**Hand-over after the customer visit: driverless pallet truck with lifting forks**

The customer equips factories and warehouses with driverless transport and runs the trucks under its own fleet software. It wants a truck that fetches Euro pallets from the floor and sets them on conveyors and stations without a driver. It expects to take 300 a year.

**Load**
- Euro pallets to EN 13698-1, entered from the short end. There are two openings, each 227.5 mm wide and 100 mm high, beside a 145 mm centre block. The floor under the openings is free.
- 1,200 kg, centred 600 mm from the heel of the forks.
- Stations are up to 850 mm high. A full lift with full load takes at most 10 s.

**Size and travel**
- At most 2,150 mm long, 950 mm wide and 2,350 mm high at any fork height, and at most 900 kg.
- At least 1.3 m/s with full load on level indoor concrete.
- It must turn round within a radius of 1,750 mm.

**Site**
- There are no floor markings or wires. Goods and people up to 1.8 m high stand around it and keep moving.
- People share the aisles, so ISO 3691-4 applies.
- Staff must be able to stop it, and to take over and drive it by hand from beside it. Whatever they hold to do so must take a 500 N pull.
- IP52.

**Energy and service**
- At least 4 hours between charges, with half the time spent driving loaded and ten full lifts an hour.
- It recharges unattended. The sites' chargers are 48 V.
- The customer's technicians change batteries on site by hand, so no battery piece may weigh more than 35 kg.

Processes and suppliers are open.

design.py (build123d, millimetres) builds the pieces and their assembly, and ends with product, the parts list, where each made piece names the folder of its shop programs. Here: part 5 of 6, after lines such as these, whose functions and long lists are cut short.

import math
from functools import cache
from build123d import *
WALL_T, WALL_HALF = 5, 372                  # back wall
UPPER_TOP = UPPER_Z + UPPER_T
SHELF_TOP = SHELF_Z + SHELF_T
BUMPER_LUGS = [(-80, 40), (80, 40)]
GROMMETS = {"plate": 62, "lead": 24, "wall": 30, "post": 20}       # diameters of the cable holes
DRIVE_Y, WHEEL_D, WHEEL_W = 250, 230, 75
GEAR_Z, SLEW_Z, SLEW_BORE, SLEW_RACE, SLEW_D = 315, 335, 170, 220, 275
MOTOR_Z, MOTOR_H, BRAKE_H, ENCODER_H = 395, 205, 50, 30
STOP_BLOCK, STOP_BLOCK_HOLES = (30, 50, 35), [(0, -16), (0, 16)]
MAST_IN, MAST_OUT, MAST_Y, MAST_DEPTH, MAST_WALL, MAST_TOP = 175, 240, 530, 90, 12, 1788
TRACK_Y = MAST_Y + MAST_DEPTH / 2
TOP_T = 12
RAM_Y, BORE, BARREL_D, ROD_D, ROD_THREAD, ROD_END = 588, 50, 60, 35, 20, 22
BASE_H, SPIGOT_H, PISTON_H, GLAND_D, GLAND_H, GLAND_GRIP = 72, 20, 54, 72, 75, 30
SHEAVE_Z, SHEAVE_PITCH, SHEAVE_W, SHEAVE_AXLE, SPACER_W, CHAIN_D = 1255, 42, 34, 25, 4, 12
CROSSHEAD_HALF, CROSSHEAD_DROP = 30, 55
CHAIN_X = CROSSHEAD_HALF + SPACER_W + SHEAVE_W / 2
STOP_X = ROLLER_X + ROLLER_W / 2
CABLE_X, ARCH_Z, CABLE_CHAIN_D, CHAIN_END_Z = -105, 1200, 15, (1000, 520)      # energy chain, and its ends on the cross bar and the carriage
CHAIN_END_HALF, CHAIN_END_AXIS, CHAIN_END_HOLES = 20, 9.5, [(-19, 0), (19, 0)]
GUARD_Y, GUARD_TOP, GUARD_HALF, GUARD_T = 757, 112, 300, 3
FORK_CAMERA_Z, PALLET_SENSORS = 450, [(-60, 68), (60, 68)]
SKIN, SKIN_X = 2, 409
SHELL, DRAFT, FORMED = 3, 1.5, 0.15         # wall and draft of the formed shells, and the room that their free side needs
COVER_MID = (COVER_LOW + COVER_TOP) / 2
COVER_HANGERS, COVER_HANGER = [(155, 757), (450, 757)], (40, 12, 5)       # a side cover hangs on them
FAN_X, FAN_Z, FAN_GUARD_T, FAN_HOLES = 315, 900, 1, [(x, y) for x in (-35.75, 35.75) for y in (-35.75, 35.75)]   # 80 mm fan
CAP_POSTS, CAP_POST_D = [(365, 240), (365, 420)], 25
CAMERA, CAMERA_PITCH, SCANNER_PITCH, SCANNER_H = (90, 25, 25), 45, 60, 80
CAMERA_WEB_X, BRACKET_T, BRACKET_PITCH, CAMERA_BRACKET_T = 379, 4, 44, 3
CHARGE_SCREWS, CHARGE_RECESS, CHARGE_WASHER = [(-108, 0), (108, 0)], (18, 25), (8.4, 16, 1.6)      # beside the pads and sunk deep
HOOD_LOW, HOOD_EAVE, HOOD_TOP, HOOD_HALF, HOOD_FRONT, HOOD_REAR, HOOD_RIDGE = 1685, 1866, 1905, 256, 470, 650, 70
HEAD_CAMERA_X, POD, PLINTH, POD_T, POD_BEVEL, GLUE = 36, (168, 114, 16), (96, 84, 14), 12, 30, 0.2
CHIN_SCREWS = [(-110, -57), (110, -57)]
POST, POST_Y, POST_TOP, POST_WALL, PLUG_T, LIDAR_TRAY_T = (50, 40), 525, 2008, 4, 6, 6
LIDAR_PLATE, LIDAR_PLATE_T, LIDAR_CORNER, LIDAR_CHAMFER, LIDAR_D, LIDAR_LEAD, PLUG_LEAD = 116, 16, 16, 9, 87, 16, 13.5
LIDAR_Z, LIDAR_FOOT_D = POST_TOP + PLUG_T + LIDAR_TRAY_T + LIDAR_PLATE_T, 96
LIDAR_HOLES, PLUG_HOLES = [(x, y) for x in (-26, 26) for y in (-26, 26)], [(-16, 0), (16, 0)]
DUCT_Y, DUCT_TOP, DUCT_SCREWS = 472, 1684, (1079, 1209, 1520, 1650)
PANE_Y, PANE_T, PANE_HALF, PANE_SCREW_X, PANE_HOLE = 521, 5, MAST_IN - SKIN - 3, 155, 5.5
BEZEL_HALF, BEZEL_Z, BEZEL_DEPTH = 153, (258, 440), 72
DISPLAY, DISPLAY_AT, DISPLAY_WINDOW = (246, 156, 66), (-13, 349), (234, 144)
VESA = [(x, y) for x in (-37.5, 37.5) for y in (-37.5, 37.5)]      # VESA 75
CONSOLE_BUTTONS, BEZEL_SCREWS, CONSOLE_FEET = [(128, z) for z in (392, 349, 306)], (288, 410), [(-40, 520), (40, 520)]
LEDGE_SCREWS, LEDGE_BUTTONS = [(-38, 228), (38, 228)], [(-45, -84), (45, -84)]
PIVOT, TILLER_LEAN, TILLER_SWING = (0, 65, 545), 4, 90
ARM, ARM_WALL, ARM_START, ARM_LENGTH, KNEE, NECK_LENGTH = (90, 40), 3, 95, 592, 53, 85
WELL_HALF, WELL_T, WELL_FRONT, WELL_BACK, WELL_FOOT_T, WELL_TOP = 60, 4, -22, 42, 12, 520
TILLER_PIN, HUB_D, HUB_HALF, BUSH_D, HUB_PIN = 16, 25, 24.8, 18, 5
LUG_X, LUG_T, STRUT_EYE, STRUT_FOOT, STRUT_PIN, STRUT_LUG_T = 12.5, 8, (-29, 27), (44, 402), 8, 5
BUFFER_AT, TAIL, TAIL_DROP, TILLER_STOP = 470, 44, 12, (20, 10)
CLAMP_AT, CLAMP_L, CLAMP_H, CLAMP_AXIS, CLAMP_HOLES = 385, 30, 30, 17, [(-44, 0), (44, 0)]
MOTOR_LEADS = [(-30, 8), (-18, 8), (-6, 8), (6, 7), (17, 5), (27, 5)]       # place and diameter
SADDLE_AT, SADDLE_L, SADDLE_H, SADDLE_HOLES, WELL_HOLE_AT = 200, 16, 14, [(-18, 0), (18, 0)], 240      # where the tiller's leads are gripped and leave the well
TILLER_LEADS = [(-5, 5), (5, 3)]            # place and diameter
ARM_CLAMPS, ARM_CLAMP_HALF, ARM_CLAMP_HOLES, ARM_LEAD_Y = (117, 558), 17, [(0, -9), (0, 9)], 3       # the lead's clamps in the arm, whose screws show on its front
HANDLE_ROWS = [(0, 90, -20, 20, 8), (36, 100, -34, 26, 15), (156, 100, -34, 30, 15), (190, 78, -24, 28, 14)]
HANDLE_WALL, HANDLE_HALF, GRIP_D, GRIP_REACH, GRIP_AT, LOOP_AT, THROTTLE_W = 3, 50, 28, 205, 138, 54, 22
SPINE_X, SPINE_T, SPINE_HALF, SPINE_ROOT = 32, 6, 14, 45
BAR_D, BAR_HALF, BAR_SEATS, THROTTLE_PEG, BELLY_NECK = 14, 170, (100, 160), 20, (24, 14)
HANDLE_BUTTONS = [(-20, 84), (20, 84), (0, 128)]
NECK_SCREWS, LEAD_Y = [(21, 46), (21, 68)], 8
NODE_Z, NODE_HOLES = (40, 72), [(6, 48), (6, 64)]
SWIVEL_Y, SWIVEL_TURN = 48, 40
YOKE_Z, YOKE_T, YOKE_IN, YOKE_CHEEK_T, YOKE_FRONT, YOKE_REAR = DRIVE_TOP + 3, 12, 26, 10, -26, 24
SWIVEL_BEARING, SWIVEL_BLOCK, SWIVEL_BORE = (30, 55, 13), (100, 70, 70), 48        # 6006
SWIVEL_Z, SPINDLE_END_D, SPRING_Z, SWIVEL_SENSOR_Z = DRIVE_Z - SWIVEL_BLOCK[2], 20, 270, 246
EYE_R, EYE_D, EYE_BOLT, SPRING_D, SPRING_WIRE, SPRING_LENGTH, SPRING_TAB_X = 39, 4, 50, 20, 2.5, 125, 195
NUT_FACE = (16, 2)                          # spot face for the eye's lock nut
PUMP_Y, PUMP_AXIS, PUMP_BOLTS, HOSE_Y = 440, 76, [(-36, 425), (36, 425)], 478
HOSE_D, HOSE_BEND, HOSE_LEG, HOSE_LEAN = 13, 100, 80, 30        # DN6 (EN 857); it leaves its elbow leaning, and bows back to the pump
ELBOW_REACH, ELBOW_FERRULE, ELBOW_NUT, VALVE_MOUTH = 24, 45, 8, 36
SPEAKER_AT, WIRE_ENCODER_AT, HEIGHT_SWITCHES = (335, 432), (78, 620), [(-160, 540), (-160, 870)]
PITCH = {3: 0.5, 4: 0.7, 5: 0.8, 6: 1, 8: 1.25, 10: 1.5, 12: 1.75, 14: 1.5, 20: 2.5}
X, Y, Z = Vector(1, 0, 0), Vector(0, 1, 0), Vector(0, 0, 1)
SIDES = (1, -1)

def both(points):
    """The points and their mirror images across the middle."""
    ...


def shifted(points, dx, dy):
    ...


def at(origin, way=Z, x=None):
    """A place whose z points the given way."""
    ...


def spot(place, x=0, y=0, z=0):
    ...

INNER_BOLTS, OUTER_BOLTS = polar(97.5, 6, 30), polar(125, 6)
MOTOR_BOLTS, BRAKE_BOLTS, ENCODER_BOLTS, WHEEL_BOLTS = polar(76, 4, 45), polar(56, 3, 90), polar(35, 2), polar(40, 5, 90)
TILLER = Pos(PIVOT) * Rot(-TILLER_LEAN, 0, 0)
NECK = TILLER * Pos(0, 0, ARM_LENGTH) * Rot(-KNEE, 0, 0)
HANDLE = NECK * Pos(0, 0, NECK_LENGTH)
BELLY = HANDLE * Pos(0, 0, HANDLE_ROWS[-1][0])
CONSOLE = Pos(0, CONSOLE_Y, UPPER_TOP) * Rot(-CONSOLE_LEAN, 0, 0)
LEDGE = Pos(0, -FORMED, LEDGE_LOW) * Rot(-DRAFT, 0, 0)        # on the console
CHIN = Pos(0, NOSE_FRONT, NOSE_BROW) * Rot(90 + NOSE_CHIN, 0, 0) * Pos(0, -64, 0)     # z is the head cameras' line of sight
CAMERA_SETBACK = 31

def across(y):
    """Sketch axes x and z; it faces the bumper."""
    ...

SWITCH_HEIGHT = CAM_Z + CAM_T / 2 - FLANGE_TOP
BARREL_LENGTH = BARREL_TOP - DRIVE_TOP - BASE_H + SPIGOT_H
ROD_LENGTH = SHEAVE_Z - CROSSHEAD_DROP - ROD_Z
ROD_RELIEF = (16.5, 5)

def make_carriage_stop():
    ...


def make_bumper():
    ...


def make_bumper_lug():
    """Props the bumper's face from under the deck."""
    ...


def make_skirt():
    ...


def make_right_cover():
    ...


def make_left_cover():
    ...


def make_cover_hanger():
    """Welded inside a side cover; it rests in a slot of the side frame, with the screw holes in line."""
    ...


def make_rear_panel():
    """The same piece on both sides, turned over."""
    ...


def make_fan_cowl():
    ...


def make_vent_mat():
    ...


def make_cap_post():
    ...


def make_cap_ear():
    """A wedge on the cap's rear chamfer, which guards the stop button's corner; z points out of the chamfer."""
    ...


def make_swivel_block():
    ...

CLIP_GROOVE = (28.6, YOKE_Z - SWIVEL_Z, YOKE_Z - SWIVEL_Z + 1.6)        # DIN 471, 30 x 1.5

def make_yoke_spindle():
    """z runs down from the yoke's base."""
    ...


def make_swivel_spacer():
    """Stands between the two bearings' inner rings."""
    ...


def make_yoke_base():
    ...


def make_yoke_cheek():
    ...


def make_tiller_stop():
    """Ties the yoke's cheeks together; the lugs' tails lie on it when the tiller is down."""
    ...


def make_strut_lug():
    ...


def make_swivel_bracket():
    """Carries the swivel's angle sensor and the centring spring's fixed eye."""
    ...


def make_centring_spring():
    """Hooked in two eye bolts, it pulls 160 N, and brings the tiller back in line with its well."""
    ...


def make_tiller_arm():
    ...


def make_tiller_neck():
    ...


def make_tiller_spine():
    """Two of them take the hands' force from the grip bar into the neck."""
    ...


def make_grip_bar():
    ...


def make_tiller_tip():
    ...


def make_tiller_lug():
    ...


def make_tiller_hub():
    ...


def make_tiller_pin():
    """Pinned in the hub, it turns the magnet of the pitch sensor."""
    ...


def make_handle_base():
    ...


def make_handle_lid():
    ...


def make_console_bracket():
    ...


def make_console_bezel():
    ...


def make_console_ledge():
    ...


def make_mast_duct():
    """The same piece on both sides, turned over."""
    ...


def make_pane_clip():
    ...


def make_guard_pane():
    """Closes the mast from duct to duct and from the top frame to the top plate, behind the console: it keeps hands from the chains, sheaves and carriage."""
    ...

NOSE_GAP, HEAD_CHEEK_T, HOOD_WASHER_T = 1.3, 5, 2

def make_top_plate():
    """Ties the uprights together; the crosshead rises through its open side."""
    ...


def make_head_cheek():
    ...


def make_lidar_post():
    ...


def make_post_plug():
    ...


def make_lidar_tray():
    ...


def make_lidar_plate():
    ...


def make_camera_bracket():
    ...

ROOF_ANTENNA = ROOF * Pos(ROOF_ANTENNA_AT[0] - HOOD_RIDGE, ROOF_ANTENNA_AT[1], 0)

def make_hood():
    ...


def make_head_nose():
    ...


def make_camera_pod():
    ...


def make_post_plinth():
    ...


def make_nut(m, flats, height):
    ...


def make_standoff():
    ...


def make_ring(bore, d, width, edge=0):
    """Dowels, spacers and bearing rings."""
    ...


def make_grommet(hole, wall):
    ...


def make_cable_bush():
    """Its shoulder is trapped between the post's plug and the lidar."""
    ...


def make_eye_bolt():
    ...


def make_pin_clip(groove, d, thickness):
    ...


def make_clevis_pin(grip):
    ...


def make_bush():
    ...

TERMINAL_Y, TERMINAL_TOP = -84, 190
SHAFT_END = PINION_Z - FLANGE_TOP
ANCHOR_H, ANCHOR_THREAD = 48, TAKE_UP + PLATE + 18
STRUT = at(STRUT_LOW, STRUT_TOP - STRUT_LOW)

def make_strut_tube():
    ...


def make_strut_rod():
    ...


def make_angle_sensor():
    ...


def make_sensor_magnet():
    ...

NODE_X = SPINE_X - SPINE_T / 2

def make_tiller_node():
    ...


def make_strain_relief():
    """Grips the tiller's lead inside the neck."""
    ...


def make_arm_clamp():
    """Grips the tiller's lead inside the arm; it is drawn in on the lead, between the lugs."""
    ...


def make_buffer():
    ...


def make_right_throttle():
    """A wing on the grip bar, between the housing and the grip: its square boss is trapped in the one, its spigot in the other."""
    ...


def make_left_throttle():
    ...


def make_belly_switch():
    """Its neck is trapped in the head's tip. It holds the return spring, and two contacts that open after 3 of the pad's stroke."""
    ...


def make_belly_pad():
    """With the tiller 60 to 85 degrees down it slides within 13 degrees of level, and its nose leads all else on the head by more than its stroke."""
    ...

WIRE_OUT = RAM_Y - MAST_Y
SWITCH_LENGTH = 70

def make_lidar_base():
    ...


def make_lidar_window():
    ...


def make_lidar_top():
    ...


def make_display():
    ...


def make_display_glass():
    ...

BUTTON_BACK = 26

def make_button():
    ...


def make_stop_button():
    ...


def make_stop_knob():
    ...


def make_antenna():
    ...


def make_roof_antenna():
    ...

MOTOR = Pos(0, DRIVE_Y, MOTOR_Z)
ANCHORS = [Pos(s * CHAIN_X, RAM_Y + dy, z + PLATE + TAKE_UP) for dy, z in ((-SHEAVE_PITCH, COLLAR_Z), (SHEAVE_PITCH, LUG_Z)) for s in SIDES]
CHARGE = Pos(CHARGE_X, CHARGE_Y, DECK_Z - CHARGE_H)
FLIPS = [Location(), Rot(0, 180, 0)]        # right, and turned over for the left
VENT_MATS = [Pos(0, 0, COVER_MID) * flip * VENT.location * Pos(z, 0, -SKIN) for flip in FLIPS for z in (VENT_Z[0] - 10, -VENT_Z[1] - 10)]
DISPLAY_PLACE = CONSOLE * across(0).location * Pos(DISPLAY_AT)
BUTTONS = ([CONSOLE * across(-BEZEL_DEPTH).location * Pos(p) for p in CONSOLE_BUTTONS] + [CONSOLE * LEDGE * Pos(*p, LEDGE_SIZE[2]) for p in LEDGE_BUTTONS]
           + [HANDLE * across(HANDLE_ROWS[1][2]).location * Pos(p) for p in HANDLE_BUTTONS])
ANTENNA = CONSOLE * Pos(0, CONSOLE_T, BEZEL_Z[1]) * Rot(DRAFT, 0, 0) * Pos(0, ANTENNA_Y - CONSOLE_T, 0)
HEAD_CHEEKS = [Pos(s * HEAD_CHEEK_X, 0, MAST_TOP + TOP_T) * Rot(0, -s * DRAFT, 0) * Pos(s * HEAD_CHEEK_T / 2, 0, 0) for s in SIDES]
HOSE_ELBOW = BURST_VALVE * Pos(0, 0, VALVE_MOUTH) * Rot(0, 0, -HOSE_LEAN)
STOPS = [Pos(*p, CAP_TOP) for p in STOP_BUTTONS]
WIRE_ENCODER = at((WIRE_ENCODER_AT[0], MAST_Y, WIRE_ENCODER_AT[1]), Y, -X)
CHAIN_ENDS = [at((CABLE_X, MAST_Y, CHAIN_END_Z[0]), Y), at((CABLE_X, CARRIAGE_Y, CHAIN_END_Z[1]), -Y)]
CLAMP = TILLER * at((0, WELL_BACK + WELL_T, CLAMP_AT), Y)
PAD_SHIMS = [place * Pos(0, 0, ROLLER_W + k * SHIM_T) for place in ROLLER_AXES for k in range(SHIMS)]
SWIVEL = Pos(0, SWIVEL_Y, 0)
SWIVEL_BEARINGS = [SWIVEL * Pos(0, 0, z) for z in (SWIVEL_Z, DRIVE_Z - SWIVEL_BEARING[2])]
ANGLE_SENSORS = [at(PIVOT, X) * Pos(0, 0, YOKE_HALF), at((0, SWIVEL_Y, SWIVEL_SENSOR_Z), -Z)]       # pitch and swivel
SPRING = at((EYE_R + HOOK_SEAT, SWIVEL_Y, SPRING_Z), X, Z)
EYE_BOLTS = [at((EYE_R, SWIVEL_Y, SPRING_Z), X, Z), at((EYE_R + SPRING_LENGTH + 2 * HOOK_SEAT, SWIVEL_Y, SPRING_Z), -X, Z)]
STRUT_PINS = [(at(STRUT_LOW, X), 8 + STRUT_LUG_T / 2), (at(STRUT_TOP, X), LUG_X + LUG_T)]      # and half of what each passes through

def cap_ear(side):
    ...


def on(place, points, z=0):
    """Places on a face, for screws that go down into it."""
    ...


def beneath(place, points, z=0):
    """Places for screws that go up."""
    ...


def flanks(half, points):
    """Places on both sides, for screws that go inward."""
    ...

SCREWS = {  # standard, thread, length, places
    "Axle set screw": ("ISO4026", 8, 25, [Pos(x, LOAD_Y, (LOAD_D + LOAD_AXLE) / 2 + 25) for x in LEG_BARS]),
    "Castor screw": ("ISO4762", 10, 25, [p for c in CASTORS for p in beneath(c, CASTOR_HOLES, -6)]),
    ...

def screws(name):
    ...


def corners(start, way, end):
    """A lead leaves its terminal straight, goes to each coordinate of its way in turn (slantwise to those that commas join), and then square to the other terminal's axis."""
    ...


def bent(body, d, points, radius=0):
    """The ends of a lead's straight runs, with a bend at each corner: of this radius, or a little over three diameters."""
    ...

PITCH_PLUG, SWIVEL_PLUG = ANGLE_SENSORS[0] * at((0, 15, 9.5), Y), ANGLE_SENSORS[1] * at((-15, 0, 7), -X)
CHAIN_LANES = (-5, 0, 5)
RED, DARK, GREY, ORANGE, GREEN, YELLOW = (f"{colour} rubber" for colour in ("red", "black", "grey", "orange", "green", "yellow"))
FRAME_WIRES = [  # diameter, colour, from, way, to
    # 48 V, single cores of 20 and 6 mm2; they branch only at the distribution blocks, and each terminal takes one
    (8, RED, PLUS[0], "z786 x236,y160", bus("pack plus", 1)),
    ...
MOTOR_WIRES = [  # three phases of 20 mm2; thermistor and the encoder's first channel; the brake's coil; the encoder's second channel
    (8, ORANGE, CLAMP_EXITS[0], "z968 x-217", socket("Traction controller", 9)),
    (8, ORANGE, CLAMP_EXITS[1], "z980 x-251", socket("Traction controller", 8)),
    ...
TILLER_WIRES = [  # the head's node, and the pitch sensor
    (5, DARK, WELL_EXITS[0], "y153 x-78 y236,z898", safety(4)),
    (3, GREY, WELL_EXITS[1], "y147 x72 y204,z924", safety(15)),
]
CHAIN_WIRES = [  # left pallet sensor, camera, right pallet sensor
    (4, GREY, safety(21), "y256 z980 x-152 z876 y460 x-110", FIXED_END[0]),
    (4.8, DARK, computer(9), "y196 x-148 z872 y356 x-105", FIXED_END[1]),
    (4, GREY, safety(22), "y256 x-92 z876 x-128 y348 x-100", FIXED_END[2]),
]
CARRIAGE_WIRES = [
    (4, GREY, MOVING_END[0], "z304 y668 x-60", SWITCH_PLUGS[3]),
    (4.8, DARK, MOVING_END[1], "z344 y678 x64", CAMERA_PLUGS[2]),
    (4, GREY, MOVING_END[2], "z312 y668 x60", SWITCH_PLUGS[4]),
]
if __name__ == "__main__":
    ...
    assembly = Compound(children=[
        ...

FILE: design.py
        *[Pos(*p, UPPER_TOP) * make_cap_post() for p in both(CAP_POSTS)],  # Cap post
        *[cap_ear(s) * make_cap_ear() for s in SIDES],  # Cap ear
        *[place * make_stop_button() for place in STOPS],  # Stop button
        *[place * make_stop_knob() for place in STOPS],  # Stop knob
        *[place * Pos(0, 0, -SHELL - 6) * make_nut(22, 27, 6) for place in STOPS],  # Stop button nut
        make_bumper(),  # Bumper-1
        *[Pos(x, 0, 0) * make_bumper_lug() for x, _ in BUMPER_LUGS],  # Bumper lug
        make_skirt(),  # Skirt-1
        make_right_cover(),  # Right cover-1
        make_left_cover(),  # Left cover-1
        *[place * make_cover_hanger() for place in flanks(SKIN_X - SKIN - COVER_HANGER[2], COVER_HANGERS)],  # Cover hanger
        *[Pos(0, 0, COVER_MID) * flip * make_rear_panel() for flip in FLIPS],  # Rear panel
        *[Pos(s * FAN_X, MAST_Y + SKIN, 0) * make_fan_cowl() for s in SIDES],  # Fan cowl
        *[place * make_vent_mat() for place in VENT_MATS],  # Vent mat
        SWIVEL * Pos(0, 0, SWIVEL_Z) * make_swivel_block(),  # Swivel block-1
        *[place * make_ring(SWIVEL_BEARING[0], 38.3, SWIVEL_BEARING[2]) for place in SWIVEL_BEARINGS],  # Swivel bearing inner
        *[place * make_ring(38.4, *SWIVEL_BEARING[1:], 0.3) for place in SWIVEL_BEARINGS],  # Swivel bearing outer
        SWIVEL_BEARINGS[0] * Pos(0, 0, SWIVEL_BEARING[2]) * make_swivel_spacer(),  # Swivel spacer-1
        SWIVEL * make_swivel_bracket(),  # Swivel bracket-1
        at((0, SWIVEL_Y, YOKE_Z), -Z) * make_yoke_spindle(),  # Yoke spindle-1
        SWIVEL * Pos(0, 0, SWIVEL_Z - 1.55) * make_ring(CLIP_GROOVE[0], 36, 1.5),  # Spindle clip-1
        SWIVEL * Pos(0, 0, YOKE_Z) * make_yoke_base(),  # Yoke base-1
        *[SWIVEL * Pos(s * (YOKE_IN + YOKE_CHEEK_T / 2), 0, 0) * make_yoke_cheek() for s in SIDES],  # Yoke cheek
        TILLER * Rot(TILLER_SWING, 0, 0) * Pos(0, -TAIL, -TAIL_DROP) * make_tiller_stop(),  # Tiller stop-1
        *[Pos(s * 8, *STRUT_FOOT) * make_strut_lug() for s in SIDES],  # Strut lug
        *[place * make_eye_bolt() for place in EYE_BOLTS],  # Eye bolt
        *[at((x, SWIVEL_Y, SPRING_Z), s * X) * make_nut(8, 13, 6.8) for x, s in ((SPRING_TAB_X, -1), (SPRING_TAB_X + BRACKET_T, 1), (SPINDLE_END_D / 2 - NUT_FACE[1], 1))],  # Eye bolt nut
        SPRING * make_centring_spring(),  # Centring spring-1
        *[place * make_angle_sensor() for place in ANGLE_SENSORS],  # Angle sensor
        *[place * make_sensor_magnet() for place in ANGLE_SENSORS],  # Sensor magnet
        TILLER * make_tiller_arm(),  # Tiller arm-1
        NECK * make_tiller_neck(),  # Tiller neck-1
        *[HANDLE * Pos(s * SPINE_X, 0, 0) * make_tiller_spine() for s in SIDES],  # Tiller spine
        HANDLE * at((0, 0, GRIP_AT), X) * make_grip_bar(),  # Grip bar-1
        TILLER * make_tiller_tip(),  # Tiller tip-1
        *[TILLER * Pos(s * (LUG_X + LUG_T / 2), 0, 0) * make_tiller_lug() for s in SIDES],  # Tiller lug
        at(PIVOT, X) * make_tiller_hub(),  # Tiller hub-1
        *[at(PIVOT, -s * X) * Pos(0, 0, -YOKE_IN) * make_bush() for s in SIDES],  # Tiller bush
        at(PIVOT, X) * make_tiller_pin(),  # Tiller pin-1
        at(PIVOT, Y) * Pos(0, 0, -12) * make_ring(0, HUB_PIN + 0.01, 24, 0.5),  # Hub pin-1

        STRUT * make_strut_tube(),  # Gas spring tube-1
        STRUT * make_strut_rod(),  # Gas spring rod-1
        STRUT_PINS[0][0] * Pos(0, 0, -STRUT_PINS[0][1]) * make_clevis_pin(2 * STRUT_PINS[0][1]),  # Lower strut pin-1
        STRUT_PINS[1][0] * Pos(0, 0, -STRUT_PINS[1][1]) * make_clevis_pin(2 * STRUT_PINS[1][1]),  # Upper strut pin-1
        *[place * Pos(0, 0, half + 0.32) * make_pin_clip(6, 12, 0.7) for place, half in STRUT_PINS],  # Strut clip
        TILLER * at((0, WELL_BACK, BUFFER_AT), -Y) * make_buffer(),  # Buffer-1
        TILLER * at((0, WELL_BACK + WELL_T, BUFFER_AT), Y) * make_nut(6, 10, 5.2),  # Buffer nut-1
        HANDLE * make_handle_base(),  # Handle base-1
        HANDLE * make_handle_lid(),  # Handle lid-1
        HANDLE * Pos(0, 0, GRIP_AT) * make_right_throttle(),  # Right throttle-1
        HANDLE * Pos(0, 0, GRIP_AT) * make_left_throttle(),  # Left throttle-1
        BELLY * make_belly_switch(),  # Belly switch-1
        BELLY * make_belly_pad(),  # Belly pad-1
        HANDLE * make_tiller_node(),  # Tiller node-1
        NECK * make_strain_relief(),  # Strain relief-1
        *[TILLER * Pos(0, 0, z) * make_arm_clamp() for z in ARM_CLAMPS],  # Arm clamp
        CONSOLE * make_console_bracket(),  # Console bracket-1
        CONSOLE * make_console_bezel(),  # Console bezel-1
        CONSOLE * LEDGE * make_console_ledge(),  # Console ledge-1
        *[place * make_nut(4, 7, 3.2) for place in on(CONSOLE * across(-SHELL - FORMED).location, LEDGE_SCREWS)],  # Ledge nut
        DISPLAY_PLACE * make_display(),  # Display-1
        DISPLAY_PLACE * make_display_glass(),  # Display glass-1
        BUTTONS[0] * make_button(),  # Start button-1
        *[BUTTONS[k] * make_button() for k in (1, 5, 6)],  # Button
        BUTTONS[4] * make_button(),  # Power button-1
        BUTTONS[2] * make_button(),  # Halt button-1
        BUTTONS[3] * make_button(),  # Mode switch-1
        BUTTONS[7] * make_button(),  # Horn button-1
        *[place * Pos(0, 0, -SHELL - 8) * Rot(0, 0, 30) * make_nut(16, 24, 8) for place in BUTTONS],  # Button nut
        ANTENNA * Pos(0, 0, FORMED) * make_antenna(),  # Antenna-1
        ROOF_ANTENNA * make_roof_antenna(),  # Roof antenna-1
        *[place * Pos(0, 0, -SHELL - 4) * make_nut(8, 13, 4) for place in (ANTENNA, ROOF_ANTENNA)],  # Antenna nut
        *[Pos(0, 0, (UPPER_TOP + DUCT_TOP) / 2) * flip * make_mast_duct() for flip in FLIPS],  # Mast duct
        *[Pos(0, 0, z) * flip * make_pane_clip() for flip in FLIPS for z in DUCT_SCREWS],  # Pane clip
        Pos(0, PANE_Y, 0) * make_guard_pane(),  # Guard pane-1
        Pos(0, 0, MAST_TOP) * make_top_plate(),  # Top plate-1
        Pos(0, POST_Y, MAST_TOP) * make_grommet(GROMMETS["post"], TOP_T),  # Post grommet-1
        *[Pos(s * STOP_X, TRACK_Y, MAST_TOP) * make_carriage_stop() for s in SIDES],  # Carriage stop
        *[place * make_head_cheek() for place in HEAD_CHEEKS],  # Head cheek
        Pos(0, POST_Y, 0) * make_lidar_post(),  # Lidar post-1
        Pos(0, POST_Y, POST_TOP) * make_post_plug(),  # Post plug-1
        make_camera_bracket(),  # Camera bracket-1
        *[place * make_standoff() for place in on(CHIN, CHIN_SCREWS, -CAMERA_SETBACK)],  # Standoff
        make_head_nose(),  # Head nose-1
        CHIN * Pos(0, 0, GLUE) * make_camera_pod(),  # Camera pod-1
        *[place * Pos(0, 0, -SHELL - HOOD_WASHER_T) * make_ring(5, 12, HOOD_WASHER_T) for place in SCREWS["Hood screw"][3]],  # Hood washer
        *[place * make_ring(*CHARGE_WASHER) for place in beneath(CHARGE, CHARGE_SCREWS, CHARGE_RECESS[1])],  # Charge block washer
        make_hood(),  # Hood-1
        Pos(0, POST_Y, HOOD_TOP + GLUE) * make_post_plinth(),  # Post plinth-1
        Pos(0, POST_Y, POST_TOP + PLUG_T) * make_lidar_tray(),  # Lidar tray-1
        Pos(0, POST_Y, LIDAR_Z - LIDAR_PLATE_T) * make_lidar_plate(),  # Lidar plate-1
        Pos(0, POST_Y, POST_TOP) * make_cable_bush(),  # Cable bush-1
        Pos(0, POST_Y, LIDAR_Z) * make_lidar_base(),  # Lidar base-1
        Pos(0, POST_Y, LIDAR_Z) * make_lidar_window(),  # Lidar window-1
        Pos(0, POST_Y, LIDAR_Z) * make_lidar_top(),  # Lidar top-1
        *screws("Axle set screw"),  # Axle set screw
        *screws("Castor screw"),  # Castor screw
        *screws("Charge block screw"),  # Charge block screw
        *screws("Charge pad screw"),  # Charge pad screw
        *screws("Charge lead screw"),  # Charge lead screw
        *screws("Bracket screw"),  # Bracket screw
        *screws("Scanner screw"),  # Scanner screw
        *screws("Camera screw"),  # Camera screw
        *screws("Fork camera screw"),  # Fork camera screw
        *screws("Board screw"),  # Board screw
        *screws("Lamp screw"),  # Lamp screw
        *screws("Diffuser screw"),  # Diffuser screw
        *screws("Wheel screw"),  # Wheel screw
        *screws("Inner ring screw"),  # Inner ring screw
        *screws("Outer ring screw"),  # Outer ring screw
        *screws("Motor screw"),  # Motor screw
        *screws("Brake screw"),  # Brake screw
        *screws("Encoder screw"),  # Encoder screw
        *screws("Pinion screw"),  # Pinion screw
        *screws("Steering motor screw"),  # Steering motor screw
        *screws("Flange screw"),  # Flange screw
        *screws("Cylinder screw"),  # Cylinder screw
        *screws("Crosshead set screw"),  # Crosshead set screw
        *screws("Sheave screw"),  # Sheave screw
        *screws("Pad screw"),  # Pad screw
        *screws("Guard screw"),  # Guard screw
        *screws("Carriage cover screw"),  # Carriage cover screw
        *screws("Wire encoder screw"),  # Wire encoder screw
        *screws("Stop screw"),  # Stop screw
        *screws("Top plate screw"),  # Top plate screw
        *screws("Pump screw"),  # Pump screw
        *screws("Unit screw"),  # Unit screw
        *screws("Plate screw"),  # Plate screw
        *screws("Speaker screw"),  # Speaker screw
        *screws("Fan screw"),  # Fan screw
        *screws("Well screw"),  # Well screw
        *screws("Shelf screw"),  # Shelf screw
        *screws("Top frame screw"),  # Top frame screw
        *screws("Duct screw"),  # Duct screw
        *screws("Pane screw"),  # Pane screw
        *screws("Cap screw"),  # Cap screw
        *screws("Cover screw"),  # Cover screw
        *screws("Skirt screw"),  # Skirt screw
        *screws("Panel screw"),  # Panel screw
        *screws("Bumper screw"),  # Bumper screw
        *screws("Bumper lug screw"),  # Bumper lug screw
        *screws("Clamp screw"),  # Clamp screw
        *screws("Display screw"),  # Display screw
        *screws("Bezel screw"),  # Bezel screw
        *screws("Ledge screw"),  # Ledge screw
        *screws("Console screw"),  # Console screw
        *screws("Handle screw"),  # Handle screw
        *screws("Camera bracket screw"),  # Camera bracket screw
        *screws("Hood screw"),  # Hood screw
        *screws("Lidar plate screw"),  # Lidar plate screw
        *screws("Lidar screw"),  # Lidar screw
        *screws("Scanner bracket screw"),  # Scanner bracket screw
        *screws("Stop block screw"),  # Stop block screw
        *screws("Chain end screw"),  # Chain end screw
        *screws("Battery bar screw"),  # Battery bar screw
        *screws("Disconnect screw"),  # Disconnect screw
        *screws("Swivel block screw"),  # Swivel block screw
        *screws("Swivel bracket screw"),  # Swivel bracket screw
        *screws("Angle sensor screw"),  # Angle sensor screw
        *screws("Node screw"),  # Node screw
        *screws("Neck screw"),  # Neck screw
        *screws("Chin screw"),  # Chin screw
        *screws("Charge clamp screw"),  # Charge clamp screw
        *screws("Block screw"),  # Block screw
        *screws("Saddle screw"),  # Saddle screw
        *screws("Arm screw"),  # Arm screw
    ])

    # ======== Cables
    # Supply rails
    #   48 V, 150 A: both packs > pack plus block > 150 A fuse > lockable disconnect > switched plus block > main contactor > drives plus block > traction
    #     controller (100 A peak), 30 A fuse > steering controller (20 A peak), and pump contactor > pump motor (60 A). The pads charge at 110 A through
    #     the charge contactor into the switched plus block; the plus pad is dead while that is open. Both packs, both drives, the pump, the converter
    #     and the minus pad each have their own terminal on the minus block. Neither pole touches the frame.
    #   48 V key line, 5 A: switched plus block > 5 A fuse > power button > the converter's enable input and both drives' key inputs. These precharge the
    #     drives' capacitors, and the main contactor closes only when they report it done.
    #   24 V, 15 A: switched plus block > 15 A fuse > converter > computer, safety controller, Ethernet switch and power board, each on two cores.
    #   5 V: from the computer's USB ports to the five cameras, and from the tiller's node to its throttles.
    # Drivers and inputs
    #   Traction motor, thermistor and the encoder's first channel: traction controller, on three single cores and a signal cable.
    #   Steering motor and its encoder's first channel: steering controller, on one hybrid cable.
    #   Set-points and odometry: CAN bus from the computer through the traction controller to the steering controller.
    #   Stop buttons, three scanners, both encoders' second channels, the steering's zero switch, height switches, wire encoder, pressure sensor,
    #     pallet sensors, console, mode switch, tiller node and the tiller's two angle sensors: safety controller.
    #   Brake coil (1 A, on a lead of its own), three contactor coils, lowering valve and both torque-off inputs: seven of the safety controller's eight
    #     monitored outputs. Each is switched on both poles and read back, a contactor by its mirror contact too. A stop drops them all, so the brake
    #     and the lowering valve close whatever the drives do (ISO 3691-4). The computer asks over Ethernet for the brake to open; no drive can hold it off.
    #   By hand the truck drives with the tiller 60 to 85 degrees down, where the belly pad leads it and reverses it; above and below that it brakes.
    #   Lamps (white and amber, left and right), strips (blue and red) and fans: the power board's seven switches, each worked by one of the safety
    #     controller's eight signal outputs, which carry 1 mA.
    #   Lidar: Ethernet switch, with power over Ethernet. Cameras, display, both antennas, speaker and battery management: computer.
    # Plugs, ties and the edge strip in the larger cable ways are left out, and each cable's cores are one line

    def cable(d, finish, *through):
        return {"d": d, "finish": finish, "through": list(through)}

    def point(body, where, way):
        return [body, list(where), list(way)]

    def run(body, d, place, *points):
        return bent(body, d, [spot(place, *p) for p in points])

    def arch(x, z, radius):
        return [point("ram", (x, RAM_Y - radius * math.cos(a), z + radius * math.sin(a)), (0, math.sin(a), math.cos(a))) for a in map(math.radians, (0, 45, 90, 135, 180))]

    def wire(body, d, _, *way):
        return bent(body, d, corners(*way))

    def energy_chain(x):
        """From the cross bar's end bracket over the arch, which rises with the ram, to the carriage's."""
        fixed, moving = (spot(place, x, 0, CHAIN_END_AXIS) + Z * CHAIN_END_HALF for place in CHAIN_ENDS)
        return [point("frame", fixed, Z), *arch(CABLE_X + x, ARCH_Z, (moving.Y - fixed.Y) / 2), point("carriage", moving, -Z)]

    def motor_loop(x):
        """The service loop: up past the brake, in over the encoder to the steering's axis, and back to the clamp on the well. It hangs free, 430 long
        where either lock asks for 362, and no fixed lead lies in its sweep."""
        clamp, up = spot(CLAMP, x, CLAMP_L / 2, CLAMP_AXIS), Plane(TILLER).z_dir
        return [*(point("steering", spot(MOTOR, x, TERMINAL_Y, z), Z) for z in (TERMINAL_TOP, RISER_TOP)), point("frame", (x, DRIVE_Y, BOW_Z), Z),
                point("frame", (x, DRIVE_Y - BOW_R - 8, BOW_Z + BOW_R), -Y), point("frame", clamp - up * (clamp.Z - BOW_Z - 2 * BOW_R), up), point("frame", clamp, up)]

    def tiller_loop(k, *points):
        """A loop hangs free through three points and ways in the well, up to the saddle clamp; then its lead leaves through the grommet."""
        (x, d), y = TILLER_LEADS[k], WELL_BACK - SADDLE_H / 2
        return [*(point(body, spot(TILLER, *p), way.rotate(Axis.X, -TILLER_LEAN)) for body, (p, way) in zip(("yoke", "yoke", "frame"), points)),
                *run("frame", d, TILLER, (x, y, SADDLE_AT - SADDLE_L / 2), (x, y, WELL_HOLE_AT), (x, WELL_BACK + 12, WELL_HOLE_AT))[:-1], *wire("frame", *TILLER_WIRES[k])]

    DISPLAY_SIDE, BUTTONS_Y, NODE_TOP = DISPLAY_AT[0] + DISPLAY[0] / 2, HANDLE_ROWS[1][2] + BUTTON_BACK, NODE_Z[1]
    BRAKE_Z, RISER_TOP, BOW_Z, BOW_R = MOTOR_H + BRAKE_H / 2, 280, 756, 38
    KNEE_BEND = ARM_LENGTH - (LEAD_Y - ARM_LEAD_Y * math.cos(math.radians(KNEE))) / math.sin(math.radians(KNEE))
    CABLES = [
        # Two leaf chains LH0844 (44 kN each), the energy chain, the DN6 hose and the height encoder's wire.
        # The chains are drawn as round cords, and the wire's eye under the axle's end screw is left out
        *[cable(CHAIN_D, "blackened steel", point("frame", spot(ANCHORS[k], z=ANCHOR_H), Z), *arch(s * CHAIN_X, SHEAVE_Z, SHEAVE_PITCH),
                point("carriage", spot(ANCHORS[k + 2], z=ANCHOR_H), -Z)) for k, s in enumerate(SIDES)],
        cable(CABLE_CHAIN_D, "black plastic", *energy_chain(0)),
        cable(HOSE_D, DARK, *bent("frame", HOSE_D, [*(Vector(0, HOSE_Y, SHELF_TOP - 20 - leg) for leg in (0, HOSE_LEG)),
                                                    *(spot(HOSE_ELBOW, 0, ELBOW_FERRULE + leg, ELBOW_REACH) for leg in (HOSE_LEG, 0))], HOSE_BEND)),
        cable(1, "steel", point("frame", spot(WIRE_ENCODER, 0, 38, WIRE_OUT), Z), point("ram", (WIRE_ENCODER_AT[0], RAM_Y, SHEAVE_Z - 6.5), Z)),
        # The carriage's three leads lie loose in the energy chain, which bends them at ten diameters.
        *[cable(*fixed[:2], *wire("frame", *fixed), *energy_chain(x), *wire("carriage", *moving)) for x, fixed, moving in zip(CHAIN_LANES, CHAIN_WIRES, CARRIAGE_WIRES)],
        # Traction motor, with short leads from its terminal box to the brake and the encoder
        *[cable(*fixed[:2], *motor_loop(x), *wire("frame", *fixed)) for (x, _), fixed in zip(MOTOR_LEADS, MOTOR_WIRES)],
        *[cable(4, finish, *run("steering", 4, MOTOR, (s * 38, TERMINAL_Y, 170), (s * 54, TERMINAL_Y, 170), (s * 54, TERMINAL_Y, z), Vector(s * 54, TERMINAL_Y).normalized() * radius + Z * z))
          for s, finish, z, radius in ((1, DARK, BRAKE_Z, 64), (-1, GREY, BRAKE_Z + 40, 29))],
        # The tiller's lead runs down the arm. From the clamp in its mouth to the saddle clamp it has 290, where the lowered tiller asks for 232;
        # the pitch sensor's has 243 for 197 at full swivel. The head's switches plug into the node.
        cable(5, DARK, *bent("tiller", 5, [spot(HANDLE, 0, LEAD_Y, NODE_Z[0]), spot(TILLER, 0, ARM_LEAD_Y, KNEE_BEND), spot(TILLER, 0, ARM_LEAD_Y, ARM_CLAMPS[0] - ARM_CLAMP_HALF)]),
              *tiller_loop(0, ((0, 17, 18), Y), ((0, 34, 35), Z), ((-34, 28, 115), Z))),
        cable(3, GREY, *(point("yoke", spot(PITCH_PLUG, z=z), Z) for z in (0, 14)), *tiller_loop(1, ((26, 30, 62), -X), ((8, 28, 84), Z), ((48, 27, 140), Z))),
        *[cable(2, DARK, *run("tiller", 2, HANDLE, (x, BUTTONS_Y, z), (x, LEAD_Y, z), (x, LEAD_Y, NODE_TOP))) for x, z in HANDLE_BUTTONS[:2]],
        *[cable(2, DARK, *run("tiller", 2, HANDLE, (x, BUTTONS_Y, z - 4), (x, 1, z - 4), (x, 1, NODE_TOP))) for x, z in HANDLE_BUTTONS[2:]],
        *[cable(2, DARK, *run("tiller", 2, HANDLE, (s * 43, 5, GRIP_AT + THROTTLE_PEG / 2), (s * 43, 5, 157), (s * 12, 11, 157), (s * 12, 11, NODE_TOP))) for s in SIDES],
        cable(3, DARK, *run("tiller", 3, HANDLE, (0, LEAD_Y + 2, HANDLE_ROWS[-1][0] - HANDLE_WALL - 8), (0, LEAD_Y + 2, NODE_TOP))),
        # The console's buttons plug into the display's key inputs.
        *[cable(3, GREY, *run("frame", 3, CONSOLE, (x, BUTTON_BACK - BEZEL_DEPTH, z), (x, -20, z), (DISPLAY_SIDE, -20, z))) for x, z in CONSOLE_BUTTONS],
        *[cable(*fixed[:2], *wire("frame", *fixed)) for fixed in FRAME_WIRES],
    ]

    # ======== Pieces

    BODY_GREY, FRAME_GREY, BLACK = "#3d454a paint", "#2c3033 paint", "#1b1d1f paint"
    SHELL_GREY, HANDLE_GREY = "#3d454a plastic", "#232527 plastic"
    S355, S235, DC01, C45 = "structural steel S355", "mild steel S235", "steel DC01", "steel C45"
    MADE = [
        (S355, FRAME_GREY, ["Deck", "Drive plate", "Bulkhead", "Right core wall", "Left core wall", "Nose plate", "Corner cheek", "Back wall", "Cross bar",
                            "Cylinder foot", "Foot gusset", "Cylinder collar", "Drive flange", "Steering cam", "Stop block"]),
        (S235, FRAME_GREY, ["Right corner plate", "Left corner plate", "Right side frame", "Left side frame", "Battery cradle", "Battery tray", "Battery bar",
                            "Shelf", "Top frame", "Top plate", "Head cheek", "Lidar post", "Post plug", "Lidar tray", "Heel guard"]),
        (S355, BLACK, ["Right mast", "Left mast", "Mast foot", "Leg bar", "Leg plate", "Leg nose", "Carriage plate", "Carriage rib", "Roller cheek", "Roller stub",
                       "Chain lug", "Fork", "Fork nose", "Fork bar", "Heel plate", "Cylinder base", "Barrel", "Console bracket",
                       "Yoke base", "Yoke cheek", "Yoke spindle", "Tiller stop"]),
        (S355, BODY_GREY, ["Tiller spine", "Grip bar"]),
        (S235, BLACK, ["Sensor bracket", "Scanner bracket", "Swivel bracket", "Tiller well", "Well foot", "Strut lug", "Cover lug", "Camera bracket"]),
        (S235, BODY_GREY, ["Bumper", "Bumper lug", "Cover hanger", "Tiller arm", "Tiller neck", "Tiller tip", "Tiller lug", "Tiller hub"]),
        (DC01, BODY_GREY, ["Skirt", "Right cover", "Left cover", "Rear panel", "Fan cowl", "Mast duct"]),
        (DC01, BLACK, ["Pane clip"]),
        (C45, "blackened steel", ["Ring gear", "Crosshead"]),
        (C45, "zinc steel", ["Load axle", "Tiller pin"]),
        (C45, "chrome", ["Piston rod"]),
        ("alloy steel 42CrMo4", "blackened steel", ["Sheave axle", "Sheave", "Steering pinion"]),
        ("free-cutting steel 11SMnPb30", "zinc steel", ["Load spacer", "End washer", "Sheave spacer", "Swivel spacer"]),
        ("free-cutting steel 11SMnPb30", "blackened steel", ["Carriage stop"]),
        ("aluminium 6061-T6", "aluminium", ["Gland", "Piston", "Lidar plate", "Swivel block"]),
        ("aluminium 5052-H32", "aluminium", ["Electronics plate"]),
        ("copper", "copper", ["Charge pad"]),
        ("acetal (POM)", "black plastic", ["Charge block", "Collar bush"]),
        ("spring steel", "zinc steel", ["Centring spring"]),
        ("phosphor bronze", "bronze", ["Thrust pad"]),
        ("stainless steel 304", "stainless steel", ["Pad shim"]),
        ("ABS", SHELL_GREY, ["Cap", "Hood", "Head nose", "Carriage cover", "Camera pod", "Post plinth"]),
        ("ABS", HANDLE_GREY, ["Console bezel", "Cap post"]),
        ("PC", "#28a8ff plastic", ["Diffuser"]),
        ("PC", "clear", ["Guard pane"]),
        ("PC", "#fffdf0 plastic", ["Lamp lens"]),
        ("PC-ABS", HANDLE_GREY, ["Handle base", "Handle lid", "Console ledge"]),
        ("PA12", SHELL_GREY, ["Cap ear"]),
        ("FR4", "green plastic", ["Power board", "Lamp board", "Strip board"]),
    ]
    pieces = {name: {"folder": name.lower().replace(" ", "_"), "material": material, "finish": finish} for material, finish, names in MADE for name in names}

    def thread(male, d, points, z0, z1, pitch=None):
        return [{"male": male, "d": d, "pitch": pitch or PITCH[d], "from": [x, y, z0], "to": [x, y, z1]} for x, y in points]

    def unit(name, finish, grams, threads=None, material="steel"):
        return {"bought": name, "finish": finish, "material": material, "grams": grams, **({"threads": threads} if threads else {})}

    MIDDLE = [(0, 0)]
    pieces["Barrel"]["threads"] = thread(True, BARREL_D, MIDDLE, BARREL_LENGTH, BARREL_LENGTH - GLAND_GRIP, 2)
    pieces["Gland"]["threads"] = thread(False, BARREL_D, MIDDLE, 0, GLAND_GRIP - 5, 2)
    pieces["Piston rod"]["threads"] = thread(True, ROD_THREAD, MIDDLE, -ROD_END, -ROD_RELIEF[1]) + thread(True, ROD_THREAD, MIDDLE, ROD_LENGTH + ROD_END, ROD_LENGTH + ROD_RELIEF[1])
    pieces["Piston"]["threads"] = thread(False, ROD_THREAD, MIDDLE, PISTON_H, PISTON_H - ROD_END - 2)
    pieces["Crosshead"]["threads"] = thread(False, ROD_THREAD, MIDDLE, -CROSSHEAD_DROP, ROD_END + 2 - CROSSHEAD_DROP)

    pieces["Stop block"]["threads"] = [{"male": False, "d": 12, "pitch": 1, "from": [STOP_BLOCK[0] / 2, 0, SWITCH_HEIGHT], "to": [-STOP_BLOCK[0] / 2, 0, SWITCH_HEIGHT]}]
    for name, points, y0, y1 in (("Back wall", HEIGHT_SWITCHES, 0, WALL_T), ("Heel guard", PALLET_SENSORS, GUARD_Y - GUARD_T, GUARD_Y)):
        pieces[name]["threads"] = [{"male": False, "d": 12, "pitch": 1, "from": [x, y0, z], "to": [x, y1, z]} for x, z in points]

    GEARBOX, TRACTION = "helical bevel gearbox 24:1, 750 N m, with taper roller hub", "AC traction motor 48 V 1.5 kW 3000 rpm with temperature sensor"
    SLEWING, BRAKE = "sealed four-point slewing bearing 170 x 275 x 40", "spring-applied brake 24 V 25 W, 16 N m"
    STEERING_UNIT, DRIVE_WHEEL = "servo motor 48 V 400 W with 40:1 gearhead and two-channel absolute safety encoder", "polyurethane drive wheel 230 x 75"
    CASTOR, GUIDE = "sprung twin-wheel swivel castor 75 mm, 300 kg", "mast guide roller bearing 30 x 65.5 x 26"
    PACK = "hydraulic power unit 48 V 2.2 kW, 8 l/min at 16 MPa, with pressure-compensated lowering at 6 l/min"
    SCANNER, LIDAR, GAS_SPRING = "safety laser scanner 24 V 4 W, 275 degrees, PL d", "3D lidar 15 W, powered over Ethernet", "gas spring 900 N, 60 stroke, damped over its whole extension"
    SCREEN, STOP = "touch display 10 inch 24 V 12 W with three key inputs", "emergency stop button 22 mm, two channels, 24 V"
    CONTACTOR = "DC contactor 48 V 150 A with mirror contact, coil 24 V 5 W"
    BELLY_SWITCH = "belly safety switch 24 V, two channels, with return spring, 8 stroke"
    SWIVEL_BALLS = "sealed ball bearing 6006, 30 x 55 x 13"
    SENSOR_THREAD = thread(True, 12, MIDDLE, 0, 6 - SWITCH_LENGTH, 1)
    button = lambda name, finish: unit(name, finish, 18, thread(True, 16, MIDDLE, 0, -14, 1), "plastic")
    pieces |= {
        "Gearbox case": unit(GEARBOX, "#3b4650 paint", 15000, thread(False, 10, INNER_BOLTS, GEAR_Z, GEAR_Z - 15) + thread(False, 8, MOTOR_BOLTS, MOTOR_Z, MOTOR_Z - 20), "cast iron"),
        "Gearbox input": unit(GEARBOX, "steel", 400),
        "Gearbox layshaft": unit(GEARBOX, "steel", 2400),
        "Gearbox hub": unit(GEARBOX, "steel", 3200, thread(False, 10, WHEEL_BOLTS, 10, 23)),
        "Wheel centre": unit(DRIVE_WHEEL, "cast iron", 5200, material="cast iron"),
        "Drive tyre": unit(DRIVE_WHEEL, "#d9822b plastic", 1200, material="polyurethane"),
        "Slewing inner ring": unit(SLEWING, "steel", 4000),
        "Slewing outer ring": unit(SLEWING, "steel", 6000, thread(False, 10, OUTER_BOLTS, 40, 14)),
        "Traction stator": unit(TRACTION, "aluminium", 11500, thread(False, 6, BRAKE_BOLTS, MOTOR_H, MOTOR_H - 16), "aluminium"),
        "Traction rotor": unit(TRACTION, "steel", 6500),
        "Brake": unit(BRAKE, "zinc steel", 3000, thread(False, 4, ENCODER_BOLTS, BRAKE_H, BRAKE_H - 12)),
        "Brake disc": unit(BRAKE, "blackened steel", 250),
        "Motor encoder": unit("two-channel safety encoder 24 V, hollow shaft 12", "black plastic", 200, material="aluminium"),
        "Steering motor": unit(STEERING_UNIT, BLACK, 5200),
        "Steering shaft": unit(STEERING_UNIT, "steel", 500, thread(False, 8, MIDDLE, SHAFT_END + 0.3, SHAFT_END + 22)),
        "Castor plate": unit(CASTOR, "zinc steel", 700),
        "Castor fork": unit(CASTOR, "zinc steel", 900),
        "Castor wheels": unit(CASTOR, "#d9822b plastic", 800, material="polyurethane"),
        "Load roller": unit("polyurethane load roller 85 x 86 on a steel core", "#e8943a plastic", 1400),
        "Load bearing inner": {"bought": "BEARING 6204"},
        "Load bearing outer": {"bought": "BEARING 6204"},
        "Sheave bearing inner": {"bought": "BEARING 6205"},
        "Sheave bearing outer": {"bought": "BEARING 6205"},
        "Guide roller inner": unit(GUIDE, "steel", 140),
        "Guide roller": unit(GUIDE, "steel", 380),
        "Swivel bearing inner": unit(SWIVEL_BALLS, "steel", 40),
        "Swivel bearing outer": unit(SWIVEL_BALLS, "steel", 76),
        "Spindle clip": {**unit("circlip DIN 471, 30 x 1.5", "blackened steel", 3, material="spring steel"), "flexible": True},
        "Rod wiper": unit("polyurethane lip wiper 35 x 43 x 5", "#2a6fb0 plastic", 3, material="TPU"),
        "Rod guide ring": {**unit("PTFE-bronze guide tape 1.5 x 15, cut for a 35 rod", "#7a5a3a plastic", 8, material="PTFE"), "flexible": True},
        "Piston guide ring": {**unit("PTFE-bronze guide tape 1.5 x 9.5, cut for a 50 bore", "#7a5a3a plastic", 7, material="PTFE"), "flexible": True},
        "Port seal": unit("self-centring bonded seal for M14, 22 x 1.5, steel and NBR", "zinc steel", 2),
        "Piston seal": unit("polyurethane U-ring piston seal 50 x 40 x 7.3, 400 bar", "#2a6fb0 plastic", 5, material="TPU"),
        "Breather": unit("sintered breather M5", "bronze", 3, thread(True, 5, MIDDLE, 0, -5), "bronze"),
        "Burst valve": unit("hose-burst valve M14 x 1.5, 250 bar, closing at 12 l/min", "zinc steel", 60,
                            thread(True, 14, MIDDLE, 0, -12) + thread(True, 16, MIDDLE, VALVE_MOUTH, VALVE_MOUTH - 12, 1.5)),
        "Hose elbow": unit("90 degree hose end DN6 with swivel nut M16 x 1.5 and sealing cone, 315 bar", "zinc steel", 120, thread(False, 16, MIDDLE, -ELBOW_NUT, 0, 1.5)),
        "Chain anchor": unit("anchor bolt M12 for leaf chain LH0844, 44 kN", "blackened steel", 160, thread(True, 12, MIDDLE, 0, -ANCHOR_THREAD)),
        "Anchor nut": {"bought": "ISO4032 M12"},
        "Anchor lock nut": {"bought": "ISO4035 M12"},
        "Pump manifold": unit(PACK, "aluminium", 5500, thread(False, 10, shifted(PUMP_BOLTS, 0, -PUMP_Y), 0, 22), "aluminium"),
        "Pump motor": unit(PACK, BLACK, 10500),
        "Oil tank": unit(PACK, "#e6e2d0 plastic", 4000, material="HDPE"),
        "Gas spring tube": unit(GAS_SPRING, BLACK, 130),
        "Gas spring rod": unit(GAS_SPRING, "chrome", 55),
        "Tiller bush": unit("flanged PTFE-lined bush 16 x 18 x 11", "bronze", 6, material="bronze"),
        "Hub pin": {"bought": "ISO2338 5x24"},
        "Eye bolt": unit("spring anchor M8 x 50 with a 4 eye", "zinc steel", 18, thread(True, 8, MIDDLE, -9, -EYE_BOLT)),
        "Eye bolt nut": {"bought": "ISO4032 M8"},
        "Angle sensor": unit("two-channel contactless Hall angle sensor 24 V, PL d", "black plastic", 25, material="plastic"),
        "Sensor magnet": unit("magnet screw M6 for a Hall angle sensor", "stainless steel", 5, thread(True, 6, MIDDLE, 0, -10)),
        "Tiller node": unit("tiller head input module 24 V, CANopen Safety, with 5 V for two throttles", "black plastic", 35,
                            [{"male": False, "d": 4, "pitch": PITCH[4], "from": [NODE_X, y, z], "to": [NODE_X - 10, y, z]} for y, z in NODE_HOLES], "plastic"),
        "Strain relief": unit("cable clamp block for 5 mm with two M4 inserts", "black plastic", 30,
                              [{"male": False, "d": 4, "pitch": PITCH[4], "from": [x, ARM_WALL - ARM[1] / 2, z], "to": [x, ARM_WALL - ARM[1] / 2 + 10, z]} for x, z in NECK_SCREWS], "PA6"),
        "Arm clamp": unit("narrow cable clamp block for 5 mm with two M4 inserts", "black plastic", 20,
                          [{"male": False, "d": 4, "pitch": PITCH[4], "from": [x, ARM_WALL - ARM[1] / 2, z], "to": [x, ARM_WALL - ARM[1] / 2 + 10, z]} for x, z in ARM_CLAMP_HOLES], "PA6"),
        "Standoff": unit("hexagon standoff M4 x 28, male and female", "zinc steel", 9,
                         thread(True, 4, MIDDLE, 0, -6) + thread(False, 4, MIDDLE, CAMERA_SETBACK - SHELL, CAMERA_SETBACK - SHELL - 10)),
        "Flange dowel": {"bought": "ISO2338 8x30"},
        "Lower strut pin": unit("grooved clevis pin 8 x 24", "zinc steel", 11),
        "Upper strut pin": unit("grooved clevis pin 8 x 44", "zinc steel", 19),
        "Strut clip": {"bought": "DIN6799 6"},
        "Buffer nut": {"bought": "ISO4032 M6"},
        "Clinch nut": {"bought": "CLINCH M6"},
        "Pot magnet": unit("pot magnet 25 x 7 with M5 stud, 160 N", "nickel", 26, thread(True, 5, MIDDLE, 0, -8)),
        "Buffer": unit("rubber buffer 25 x 22 with M6 stud", "black rubber", 18, thread(True, 6, MIDDLE, 0, -10), "rubber"),
        **{f"{side} throttle": unit(f"{side.lower()} thumb throttle with Hall sensor 5 V", "#b9bcc0 plastic", 40, material="plastic") for side in ("Right", "Left")},
        "Belly switch": unit(BELLY_SWITCH, "black plastic", 35, material="plastic"),
        "Belly pad": unit(BELLY_SWITCH, "#c62828 plastic", 45, material="plastic"),
        "Battery": unit("lithium iron phosphate battery 48 V 50 Ah with management, protection, thermistors, isolator and keyed touch-proof sockets", "#27425e paint", 29000),
        "Battery pad": unit("rubber strip 200 x 40 x 5", "black rubber", 48, material="rubber EPDM"),
        "Disconnect": unit("battery disconnect switch 48 V 250 A, lockable", "#c62828 plastic", 320, material="plastic"),
        "Traction controller": unit("AC motor controller 48 V 150 A with CAN, precharge and safe torque off", "aluminium", 1700, material="aluminium"),
        "Steering controller": unit("servo controller 48 V 30 A with CAN, precharge and safe torque off", "aluminium", 650, material="aluminium"),
        "Main contactor": unit(CONTACTOR, "black plastic", 450, material="plastic"),
        "Charge contactor": unit(CONTACTOR, "black plastic", 450, material="plastic"),
        "Pump contactor": unit(CONTACTOR, "black plastic", 450, material="plastic"),
        "Fuse box": unit("fuse box 80 V with fuses of 150 A, 30 A, 15 A and 5 A", "#8a2b20 plastic", 300, material="plastic"),
        "Plus block": unit("touch-proof distribution block 80 V 250 A, four terminals for 6 to 35 mm2", "#c62828 plastic", 170, material="plastic"),
        "Minus block": unit("touch-proof distribution block 80 V 250 A, eight terminals for 6 to 35 mm2", "black plastic", 320, material="plastic"),
        "Converter": unit("DC converter 48 V to 24 V, 360 W, isolated, with enable input", "aluminium", 900, material="aluminium"),
        "Computer": unit("fanless GPU navigation computer 24 V 70 W with CAN and wireless module", BLACK, 2600, material="aluminium"),
        "Safety controller": unit("modular safety controller 24 V 18 W, PL d, with eight monitored two-pole outputs of 2 A and eight potential-free signal outputs",
                                  "#e3b818 paint", 1800, material="aluminium"),
        "Ethernet switch": unit("Ethernet switch 24 V 5 W with a 30 W PoE+ port", "#2c5c8a paint", 350, material="aluminium"),
        "Board spacer": unit("nylon spacer 3.2 x 6 x 6", "white plastic", 0.2, material="PA6"),
        "Speaker": unit("loudspeaker 8 ohm 10 W", "black plastic", 160, material="plastic"),
        "Fan": unit("fan 80 x 25, 24 V 2 W", "black plastic", 90, material="plastic"),
        "Fan guard": unit("finger guard for an 80 mm fan", "zinc steel", 20),
        "Cable bush": unit("stepped rubber cable bush 8 x 16 x 28", "black rubber", 5, material="rubber"),
        "Plate grommet": unit("rubber grommet for a 62 hole in 20 plate", "black rubber", 22, material="rubber"),
        "Wall grommet": unit("rubber grommet for a 30 hole in 5 plate", "black rubber", 6, material="rubber"),
        "Post grommet": unit("rubber grommet for a 20 hole in 12 plate", "black rubber", 5, material="rubber"),
        "Lead grommet": unit("rubber grommet for a 24 hole in 20 plate", "black rubber", 8, material="rubber"),
        "Well grommet": unit("rubber grommet for a 30 hole in 4 plate", "black rubber", 5, material="rubber"),
        "Cable clamp": unit("two-part clamp for six cables of 5 to 8 mm", "black plastic", 70, material="PP"),
        "Charge clamp": unit("two-part twin clamp for cables of 8 mm", "black plastic", 30, material="PP"),
        "Saddle clamp": unit("two-part clamp for cables of 5 and 3 mm", "black plastic", 10, material="PP"),
        "Charge lug": unit("tinned ring lug M6 for 20 mm2, with its sleeve", "tin", 12, material="copper"),
        "Lug washer": unit("conical spring washer DIN 6796, 6.4 x 14 x 1.5", "zinc steel", 1.4, material="spring steel"),
        "Lug nut": {"bought": "ISO4032 M6"},
        "Fork pad": unit("self-adhesive anti-slip pad 148 x 220 x 1", "#5c5a57 plastic", 30, material="PVC"),
        "Chain end": unit("end bracket with strain relief for an energy chain 10 x 18, bend radius 48", "black plastic", 12, material="PA6"),
        "Charge block washer": {"bought": "ISO7089 M8"},
        "Hood washer": unit("self-adhesive rubber washer 5 x 12 x 2", "black rubber", 0.2, material="rubber"),
        "Vent mat": unit("filter mat G3, 5 thick", "#17181a plastic", 3, material="foam"),
        "Wire encoder": unit("draw-wire encoder 24 V, 1.25 m", "aluminium", 420, material="aluminium"),
        "Proximity switch": unit("inductive proximity switch M12 x 1, 24 V, range 4", "nickel", 35, SENSOR_THREAD, "brass"),
        "Pallet sensor": unit("diffuse photoelectric sensor M12 x 1, 24 V, range 100", "nickel", 35, SENSOR_THREAD, "brass"),
        "Switch nut": {"bought": "ISO4035 M12x1"},

        "Camera": unit("depth camera 5 V 3 W", "#17181a paint", 75, thread(False, 3, both([(CAMERA_PITCH / 2, 0)]), 0, 8), "aluminium"),
        "Scanner": unit(SCANNER, "#e3b818 paint", 520, thread(False, 5, both([(SCANNER_PITCH / 2, 0)]), 0, 12), "aluminium"),
        "Scanner optics": unit(SCANNER, "#101114 plastic", 150, material="PC"),
        "Lidar base": unit(LIDAR, "aluminium", 260, thread(False, 4, LIDAR_HOLES, 0, 12), "aluminium"),
        "Lidar window": unit(LIDAR, "#101114 plastic", 120, material="PC"),
        "Lidar top": unit(LIDAR, "aluminium", 120, material="aluminium"),
        "Display": unit(SCREEN, BLACK, 1300, thread(False, 4, VESA, 0, 10), "aluminium"),
        "Display glass": unit(SCREEN, "#f2f6fa plastic", 200, material="glass"),
        "Start button": button("lit push button 16 mm 24 V, green", "#22b573 plastic"),
        "Halt button": button("lit push button 16 mm 24 V, red", "#e0452f plastic"),
        "Button": button("push button 16 mm 24 V, white", "white plastic"),
        "Power button": button("latching push button 16 mm 48 V 5 A, white", "white plastic"),
        "Horn button": button("push button 16 mm 24 V, yellow", "#e3c418 plastic"),
        "Mode switch": button("key switch 16 mm 24 V", "black plastic"),
        "Button nut": {"bought": "ISO4035 M16x1"},
        "Stop button": unit(STOP, "#e8b010 plastic", 45, thread(True, 22, MIDDLE, 0, -16, 1.5), "plastic"),
        "Stop knob": unit(STOP, "#c62828 plastic", 15, material="plastic"),
        "Stop button nut": unit("ring nut M22 x 1.5", "black plastic", 3, thread(False, 22, MIDDLE, 0, 6, 1.5), "plastic"),
        "Antenna": unit("wireless antenna 2.4 and 5 GHz, stud M8", "black plastic", 60, thread(True, 8, MIDDLE, 0, -10), "plastic"),
        "Roof antenna": unit("puck antenna for 4G and 5G, stud M8", "black plastic", 90, thread(True, 8, MIDDLE, 0, -10), "plastic"),
        "Antenna nut": {"bought": "ISO4035 M8"},
        "Ledge nut": {"bought": "ISO4032 M4"},
    }
    pieces |= {name: {"bought": f"{kind} {'' if kind == 'TAPPING' else 'M'}{m}x{length}"} for name, (kind, m, length, _) in SCREWS.items()}

    def named(*items):
        """Copies' names: "Fork" is Fork-1, ("Fork", 1, 2) those copies, and a screw's name all its copies."""
        names = []
        for item in items:
            name, *numbers = item if isinstance(item, tuple) else (item, *range(1, len(SCREWS[item][3]) + 1 if item in SCREWS else 2))
            names += [name if name[0] == "@" else f"{name}-{k}" for k in numbers]
        return names

    def all_of(name, count):
        return (name, *range(1, count + 1))

    # ======== Bodies and joints
    # Buttons, throttles, stop knobs, fans, pump, the scanners' and lidar's mirrors and the castors' springs move inside
    # their bought units. They are drawn at rest, without joints

    bodies = {
        "frame": named("Deck"),
        "steering": named("Gearbox case", "Ring gear", "Slewing inner ring", "Inner ring screw", "Traction stator", "Motor screw", "Brake", "Brake screw", "Motor encoder", "Encoder screw",
                          "Steering cam"),
        "drive wheel": named("Gearbox hub", "Wheel centre", "Drive tyre", "Wheel screw"),
        "layshaft": named("Gearbox layshaft"),
        "rotor": named("Traction rotor", "Gearbox input", "Brake disc"),        # keyed together
        "pinion": named("Steering shaft", "Steering pinion", ("End washer", 3), "Pinion screw"),
        "ram": named("Piston", "Piston seal", all_of("Piston guide ring", 2), "Piston rod", "Crosshead", "Crosshead set screw", "Sheave axle", all_of("Sheave bearing inner", 4),
                     all_of("Sheave spacer", 4), ("End washer", 1, 2), "Sheave screw"),
        "carriage": named("Carriage plate", all_of("Roller cheek", 2), all_of("Roller stub", 4), all_of("Guide roller inner", 4), all_of("Thrust pad", 4), "Pad screw",
                          all_of("Pad shim", len(PAD_SHIMS)), all_of("Fork pad", 4),
                          all_of("Chain lug", 2), ("Chain anchor", 3, 4), ("Anchor nut", 3, 4), ("Anchor lock nut", 3, 4), all_of("Fork", 2), all_of("Fork nose", 2),
                          all_of("Fork bar", 4), all_of("Carriage rib", 4), all_of("Heel plate", 2), ("Chain end", 2), ("Chain end screw", 3, 4),
                          "Heel guard", "Guard screw", all_of("Pallet sensor", 2), ("Switch nut", 4, 5), ("Camera", 3), "Fork camera screw", "Carriage cover", "Carriage cover screw"),
        "yoke": named("Yoke base", "Yoke spindle", all_of("Yoke cheek", 2), "Tiller stop", all_of("Strut lug", 2), all_of("Tiller bush", 2), "Lower strut pin", "Strut clip",
                      all_of("Swivel bearing inner", 2), "Swivel spacer", "Spindle clip", "Eye bolt", ("Eye bolt nut", 3), "Angle sensor", ("Angle sensor screw", 1, 2), ("Sensor magnet", 2)),
        "tiller": named("Tiller arm", "Tiller neck", "Tiller tip", all_of("Tiller lug", 2), "Tiller hub", "Tiller pin", "Hub pin", "Sensor magnet", "Upper strut pin", ("Strut clip", 2),
                        all_of("Tiller spine", 2), "Grip bar", "Handle base", "Handle lid", "Tiller node", "Node screw", "Strain relief", "Neck screw", all_of("Arm clamp", 2), "Arm screw",
                        "Right throttle", "Left throttle", "Belly switch", ("Button", 2, 3), "Horn button", ("Button nut", 6, 7, 8), "Handle screw"),
        "belly pad": named("Belly pad"),
        "strut tube": named("Gas spring tube"),
        "strut rod": named("Gas spring rod"),
    }

    def joint(name, kind, parent, child, origin, axis, **more):
        return {"name": name, "type": kind, "on": parent, "moves": child, "at": list(origin), "axis": list(axis), **more}
